**Background**

Vacuum users join small pipes with KF16 clamped flanges to ISO 2861. Each joint needs a centring ring between its two flanges to carry the O-ring, line up the pipes and limit how far the rubber is squeezed. The joints serve pump forelines, gauge ports, vent lines and load locks, and are opened and remade often. We want to supply the centring ring alone; the user has the flanges, O-ring and clamp.

**Goals**

- Fit either way round, by gloved hand, without tools.
- Hold the O-ring by itself while the joint is put together, with no more than 5% lasting stretch.
- Line up the two flanges within 0.4 mm.
- Continue the 16 mm pipe bore (±0.1 mm) without narrowing it.
- Helium leak rate of the clamped joint below 1e-8 mbar l/s.
- Reusable after wiping with isopropanol or ultrasonic washing.

**Constraints**

- Volume: 50,000 a year.
- Flanges: stainless steel, 30 mm outside, each with a recess 17.2 mm in diameter and 2.5 mm deep, its edge broken by 0.1 mm.
- O-ring: FKM, 18 mm inside diameter, 5 mm cord.
- The clamped flange faces must stop 3.9 ± 0.1 mm apart, as the standard requires.
- Clamp: hand-tightened, up to 2,000 N of axial force.
- Pressure inside: 1e-8 mbar to 1.5 bar absolute, with atmosphere outside.
- Temperature: -15 to 150 °C, the limits of the seal, including bakes at 150 °C.
- Gases: air, nitrogen, argon, helium and water vapour.
- No blind holes or laps that could hold gas or cleaning liquid.

## Design

**What the joint leaves me**

The flanges and the O-ring settle much of this before I draw anything. The ring has to reach into two 17.2 mm recesses and still leave the 16 mm bore open, so there is only 0.6 mm of radius for wall and play together. It has to hold the flange faces 3.9 mm apart against 2,000 N. And it has to carry an 18 x 5 O-ring that stays put while someone brings up the second flange.

The clamp is the main load. The atmosphere is a small one: 0.1 MPa on a 3.9 mm wide band at about 15 mm radius gives 0.1 × 3.9 × 15 = 6 N of hoop force, about 1 MPa in a metal section of 6 mm².

**Where to put the stop**

Something solid must stop the flanges, or the squeeze depends on how hard the user turns the nut. I can put that stop outside the O-ring or inside it.

Outside, the O-ring is already 18 + 2 × 5 = 28 mm across, which leaves 1 mm a side within the 30 mm flange before the rubber bulges. I would also still need an inner piece to centre the flanges and to stop vacuum from drawing the rubber inward. Inside, one piece does all of it: a sleeve whose two ends centre the flanges, with a rib round its middle that stops them and backs the O-ring. I take the inner stop.

This leaves nothing solid behind the rubber when the pipe is above atmosphere. At 1.5 bar the difference is 0.05 MPa, or 0.05 × 3.9 = 0.2 N per mm of cord. With friction of 0.2 on two faces, a squeeze force of 0.5 N/mm holds that, and a new 75 Shore cord squeezed 21% pushes back with about 3 N/mm. I leave out an outer support ring; the pressure test must follow a bake, which takes away some of that force.

**The lips**

The ring must fit either way round, so both ends are the same. I make each lip 16.95 mm outside, the middle of a 16.9 to 17.0 mm band, so there is always at least 0.2 mm of play on the diameter. At the smallest lip the play is 0.3 mm. Two flanges pushed opposite ways are then 0.15 + 0.15 = 0.3 mm out of line.

With the bore at 16 mm the lip wall is (16.95 - 16) / 2 = 0.475 mm. That is thin, so the lips must never carry the clamp. The ring is 8 mm long, which makes each lip (8 - 3.9) / 2 = 2.05 mm high in a recess 2.5 mm deep. The 0.45 mm left over keeps the lip ends off the recess floors. Both edges of each end get a 0.1 mm chamfer, which leads the lip in.

Where lip meets rib I put a 0.2 mm radius, since a turning insert leaves a radius there anyway. It ends at 17.35 mm diameter, and the broken recess edge starts at 17.4 mm, so a centred flange lands flat. More than 0.025 mm off centre, the edge meets the radius first and the clamp has to slide the ring over. If it stops sliding at a slope of about 17°, the lift left is 0.2 × (1 - cos 17°) = 0.009 mm a side.

**The rib and the seat**

The rib is 3.9 mm wide. A 5 mm cord is then squeezed (5 - 3.9) / 5 = 22%. Stretching thins the cord to about 4.92 mm, so the true figure is nearer 21%.

For the O-ring I consider a plain cylinder and a concave seat. A cylinder gives the stretch but nothing to stop the rubber from rolling off sideways. I choose a concave seat of 2.6 mm radius, slightly more open than the cord's 2.46 mm, so the cord beds at the bottom. Its root is 18.6 mm in diameter, which stretches the 18 mm O-ring by 3.3%. The rib is 19.7 mm outside, so the rims stand 0.55 mm above the root. The O-ring stretches 9.4% on its way over, which is a pull by hand. Both sides of each rim are rounded to 0.2 mm, so the rubber meets no sharp edge going on.

The cord stands about 0.5 mm proud of each stop face, so the flanges touch rubber before metal.

Now the clamp load. The flat contact runs from 17.4 to 19.3 mm diameter, about 55 mm², so 2,000 N gives 37 MPa. The weakest section is under the seat, where the wall is (18.6 - 16) / 2 = 1.3 mm and the area 71 mm²: 28 MPa direct. The load also sits about 0.53 mm outside the middle of that wall. Taken as a plain strip, without help from the hoop, that adds 37 N/mm × 0.53 / (1.3² / 6) = 69 MPa. The total is about 97 MPa.

**Metal and lathe**

PTFE would creep at 37 MPa and let the spacing close. Aluminium would carry the load, but it is softer than the stainless flanges it is pushed into again and again, and the lip is under half a millimetre thick. I choose annealed stainless steel 304. It yields at 205 MPa cold, and the third or so that it may lose at 150 °C still leaves it above 97 MPa. It needs no plating for these gases. I avoid the free-cutting grades because their sulphur can outgas.

At 50,000 a year a moulded and sintered ring is worth a thought. But the seat is an undercut, so the mould would have to split across it and leave lines under the rubber, and any open pores would hold gas. Turning gives dense metal and a clean arc. I estimate 1.1 minutes a ring, or about 920 hours a year, which one bar-fed lathe can do.

Solid bar would mean cutting away a 16 mm core, 1,600 mm³ for a ring of about 430 mm³. I start from seamless tube about 21 mm outside with a 3 mm wall, which leaves 0.65 mm of radius to clean up outside and 0.5 mm in the bore.

Everything is cut in one chucking, so bore, lips and seat share an axis. The seat is one true arc that a round insert can follow, blending the rims in the same pass. The rear chamfers are cut before parting, and the ring itself is never gripped. Tumbling takes off the parting burr; then the ring is washed, dried and bagged.

**Building the joint**

There is nothing to assemble at the factory. The user stretches the O-ring onto the seat, rolls out any twist, sets either lip in the first flange, brings up the second flange, then closes the clamp and tightens it by hand.

**Check against the brief**

- Either way round, by hand: met; the two ends are equal and nothing needs a tool.
- O-ring held, at most 5% stretch: met, 3.3% between rims 0.55 mm high.
- Flanges in line within 0.4 mm: met, 0.3 mm with the smallest lip.
- Bore 16 ± 0.1 mm: met, 16 mm straight through; the lathe must hold the tolerance.
- Faces 3.9 ± 0.1 mm apart: the rib is 3.9 mm wide; the joint is to be tested with the ring started off centre.
- Clamp force of 2,000 N: met with the flanges centred, about 97 MPa at the weakest section against 205 MPa cold and about 137 MPa at 150 °C; to be tested with the ring started off centre, where the recess edge first bears on the root radius.
- Leak rate, and pressure from 1e-8 mbar to 1.5 bar: to be tested.
- -15 to 150 °C: the steel is fit for it; the clamped joint is to be tested through a bake.
- Gases and cleaning: met, bare 304 throughout.
- No blind holes or laps: met in the ring. In the joint, the space between rubber and seat vents only across the stop faces. A helium leak test doesn't see trapped air, so a pressure-rise test must look for it; if it comes out too slowly, the stop faces need a vent notch, which isn't in the model yet.
- 50,000 a year: met on the estimated cycle time; not costed.

The weak spot is the thin lip. A knock or a pair of pliers can dent it, and a dented ring is scrap. The full bore leaves no room for a thicker wall, so this stays open: repeated remaking and drops must be tried before release, and if the lip dents, the annealed tube must give way to a harder temper of 304. The open outer side of the O-ring is the other trade: higher inside pressures would need a support ring round it.

design.py (build123d, millimetres) builds the pieces and their assembly, and ends with product, the parts list, where each made piece names the folder of its shop programs. Its other words: bodies: what moves as one, the first standing still; order: each copy with the way it comes from, and how far; part_of: the larger machine; yearly: how many are made in a year; spec: the ratings, loads, sizes and flows of such a product.

FILE: design.py
from build123d import *


LIP_D = 16.95  # middle of 17 +0/-0.1; enters the ISO 2861 KF16 flange's recess, 17.2 x 2.5 deep
BORE_D = 16
LENGTH = 8  # over two equal lips
RIB_W = 3.9  # ISO 2861: the flanges stop here, with the O-ring squeezed about 22%
RIB_D = 19.7
SEAT_R = 2.6  # cradles the user's ISO 2861 KF16 O-ring, 18 x 5
SEAT_D = 18.6  # root of the seat, which keeps the O-ring 3% stretched
RIM_R = 0.2  # both sides of each rim, so that the O-ring meets no edge
ROOT_R = 0.2  # lip to stop face, cleared by a 0.1 break on the flange's recess
EDGE_BREAK = 0.1  # both edges of each lip's end


def make_centering_ring():
    """A sleeve along Z, symmetric about the middle of its rib."""
    with BuildPart() as ring:
        # Sleeve, whose ends are the locating lips
        with BuildSketch():
            Circle(LIP_D / 2)
        extrude(amount=LENGTH / 2, both=True)

        # Rib: a stop face on each side, and the O-ring's seat between two rounded rims
        with BuildSketch(Plane.XZ) as rib:
            Rectangle(RIB_D / 2, RIB_W, align=(Align.MIN, Align.CENTER))
            with Locations((SEAT_D / 2 + SEAT_R, 0)):
                Circle(SEAT_R, mode=Mode.SUBTRACT)
            fillet(rib.vertices().group_by(Axis.X)[-1], RIM_R)
        revolve(axis=Axis.Z)

        # Gas passage
        Hole(BORE_D / 2)

        # Rounded roots, broken ends
        rear_end, *stops, front_end = ring.faces().filter_by(Plane.XY).sort_by(Axis.Z)
        fillet([stop.inner_wires()[0].edge() for stop in stops], ROOT_R)
        chamfer(rear_end.edges() + front_end.edges(), EDGE_BREAK)
    return ring.part


if __name__ == "__main__":
    assembly = Compound(children=[
        Location((0, 0, RIB_D / 2), (90, 0, 0)) * make_centering_ring(),  # Centering ring-1
    ])

product = {
    "name": "KF16 centering ring",
    "yearly": 50000,
    "pieces": {
        "Centering ring": {"folder": "centering_ring", "material": "stainless steel 304", "finish": "stainless steel"},
    },
    "bodies": {"ring": ["Centering ring-1"]},
    "order": [{"put": ["Centering ring-1"]}],
    "part_of": "KF16 clamped vacuum joint",
    "spec": {
        "size": [RIB_D, LENGTH, RIB_D],
        "grams": 3.4,
        "mates": [["Centering ring-1", "KF16 ring", [0, side * RIB_W / 2, RIB_D / 2], [0, side, 0]] for side in (-1, 1)],
        "vacuum": ["Centering ring-1"],
        "wetted": ["Centering ring-1"],
        "meets": ["air", "N2", "Ar", "He", "water vapour"],
        # Ratings of the clamped joint, with the user's FKM O-ring
        "mbar": 1e-8,
        "bar": 1.5,  # absolute
        "bake_c": 150,
        "range_c": [-15, 150],
        "flows": [{"of": "air", "bar": 1.5, "bore": BORE_D,
                   "in": [0, -RIB_W / 2, RIB_D / 2], "out": [0, RIB_W / 2, RIB_D / 2]}],
    },
}
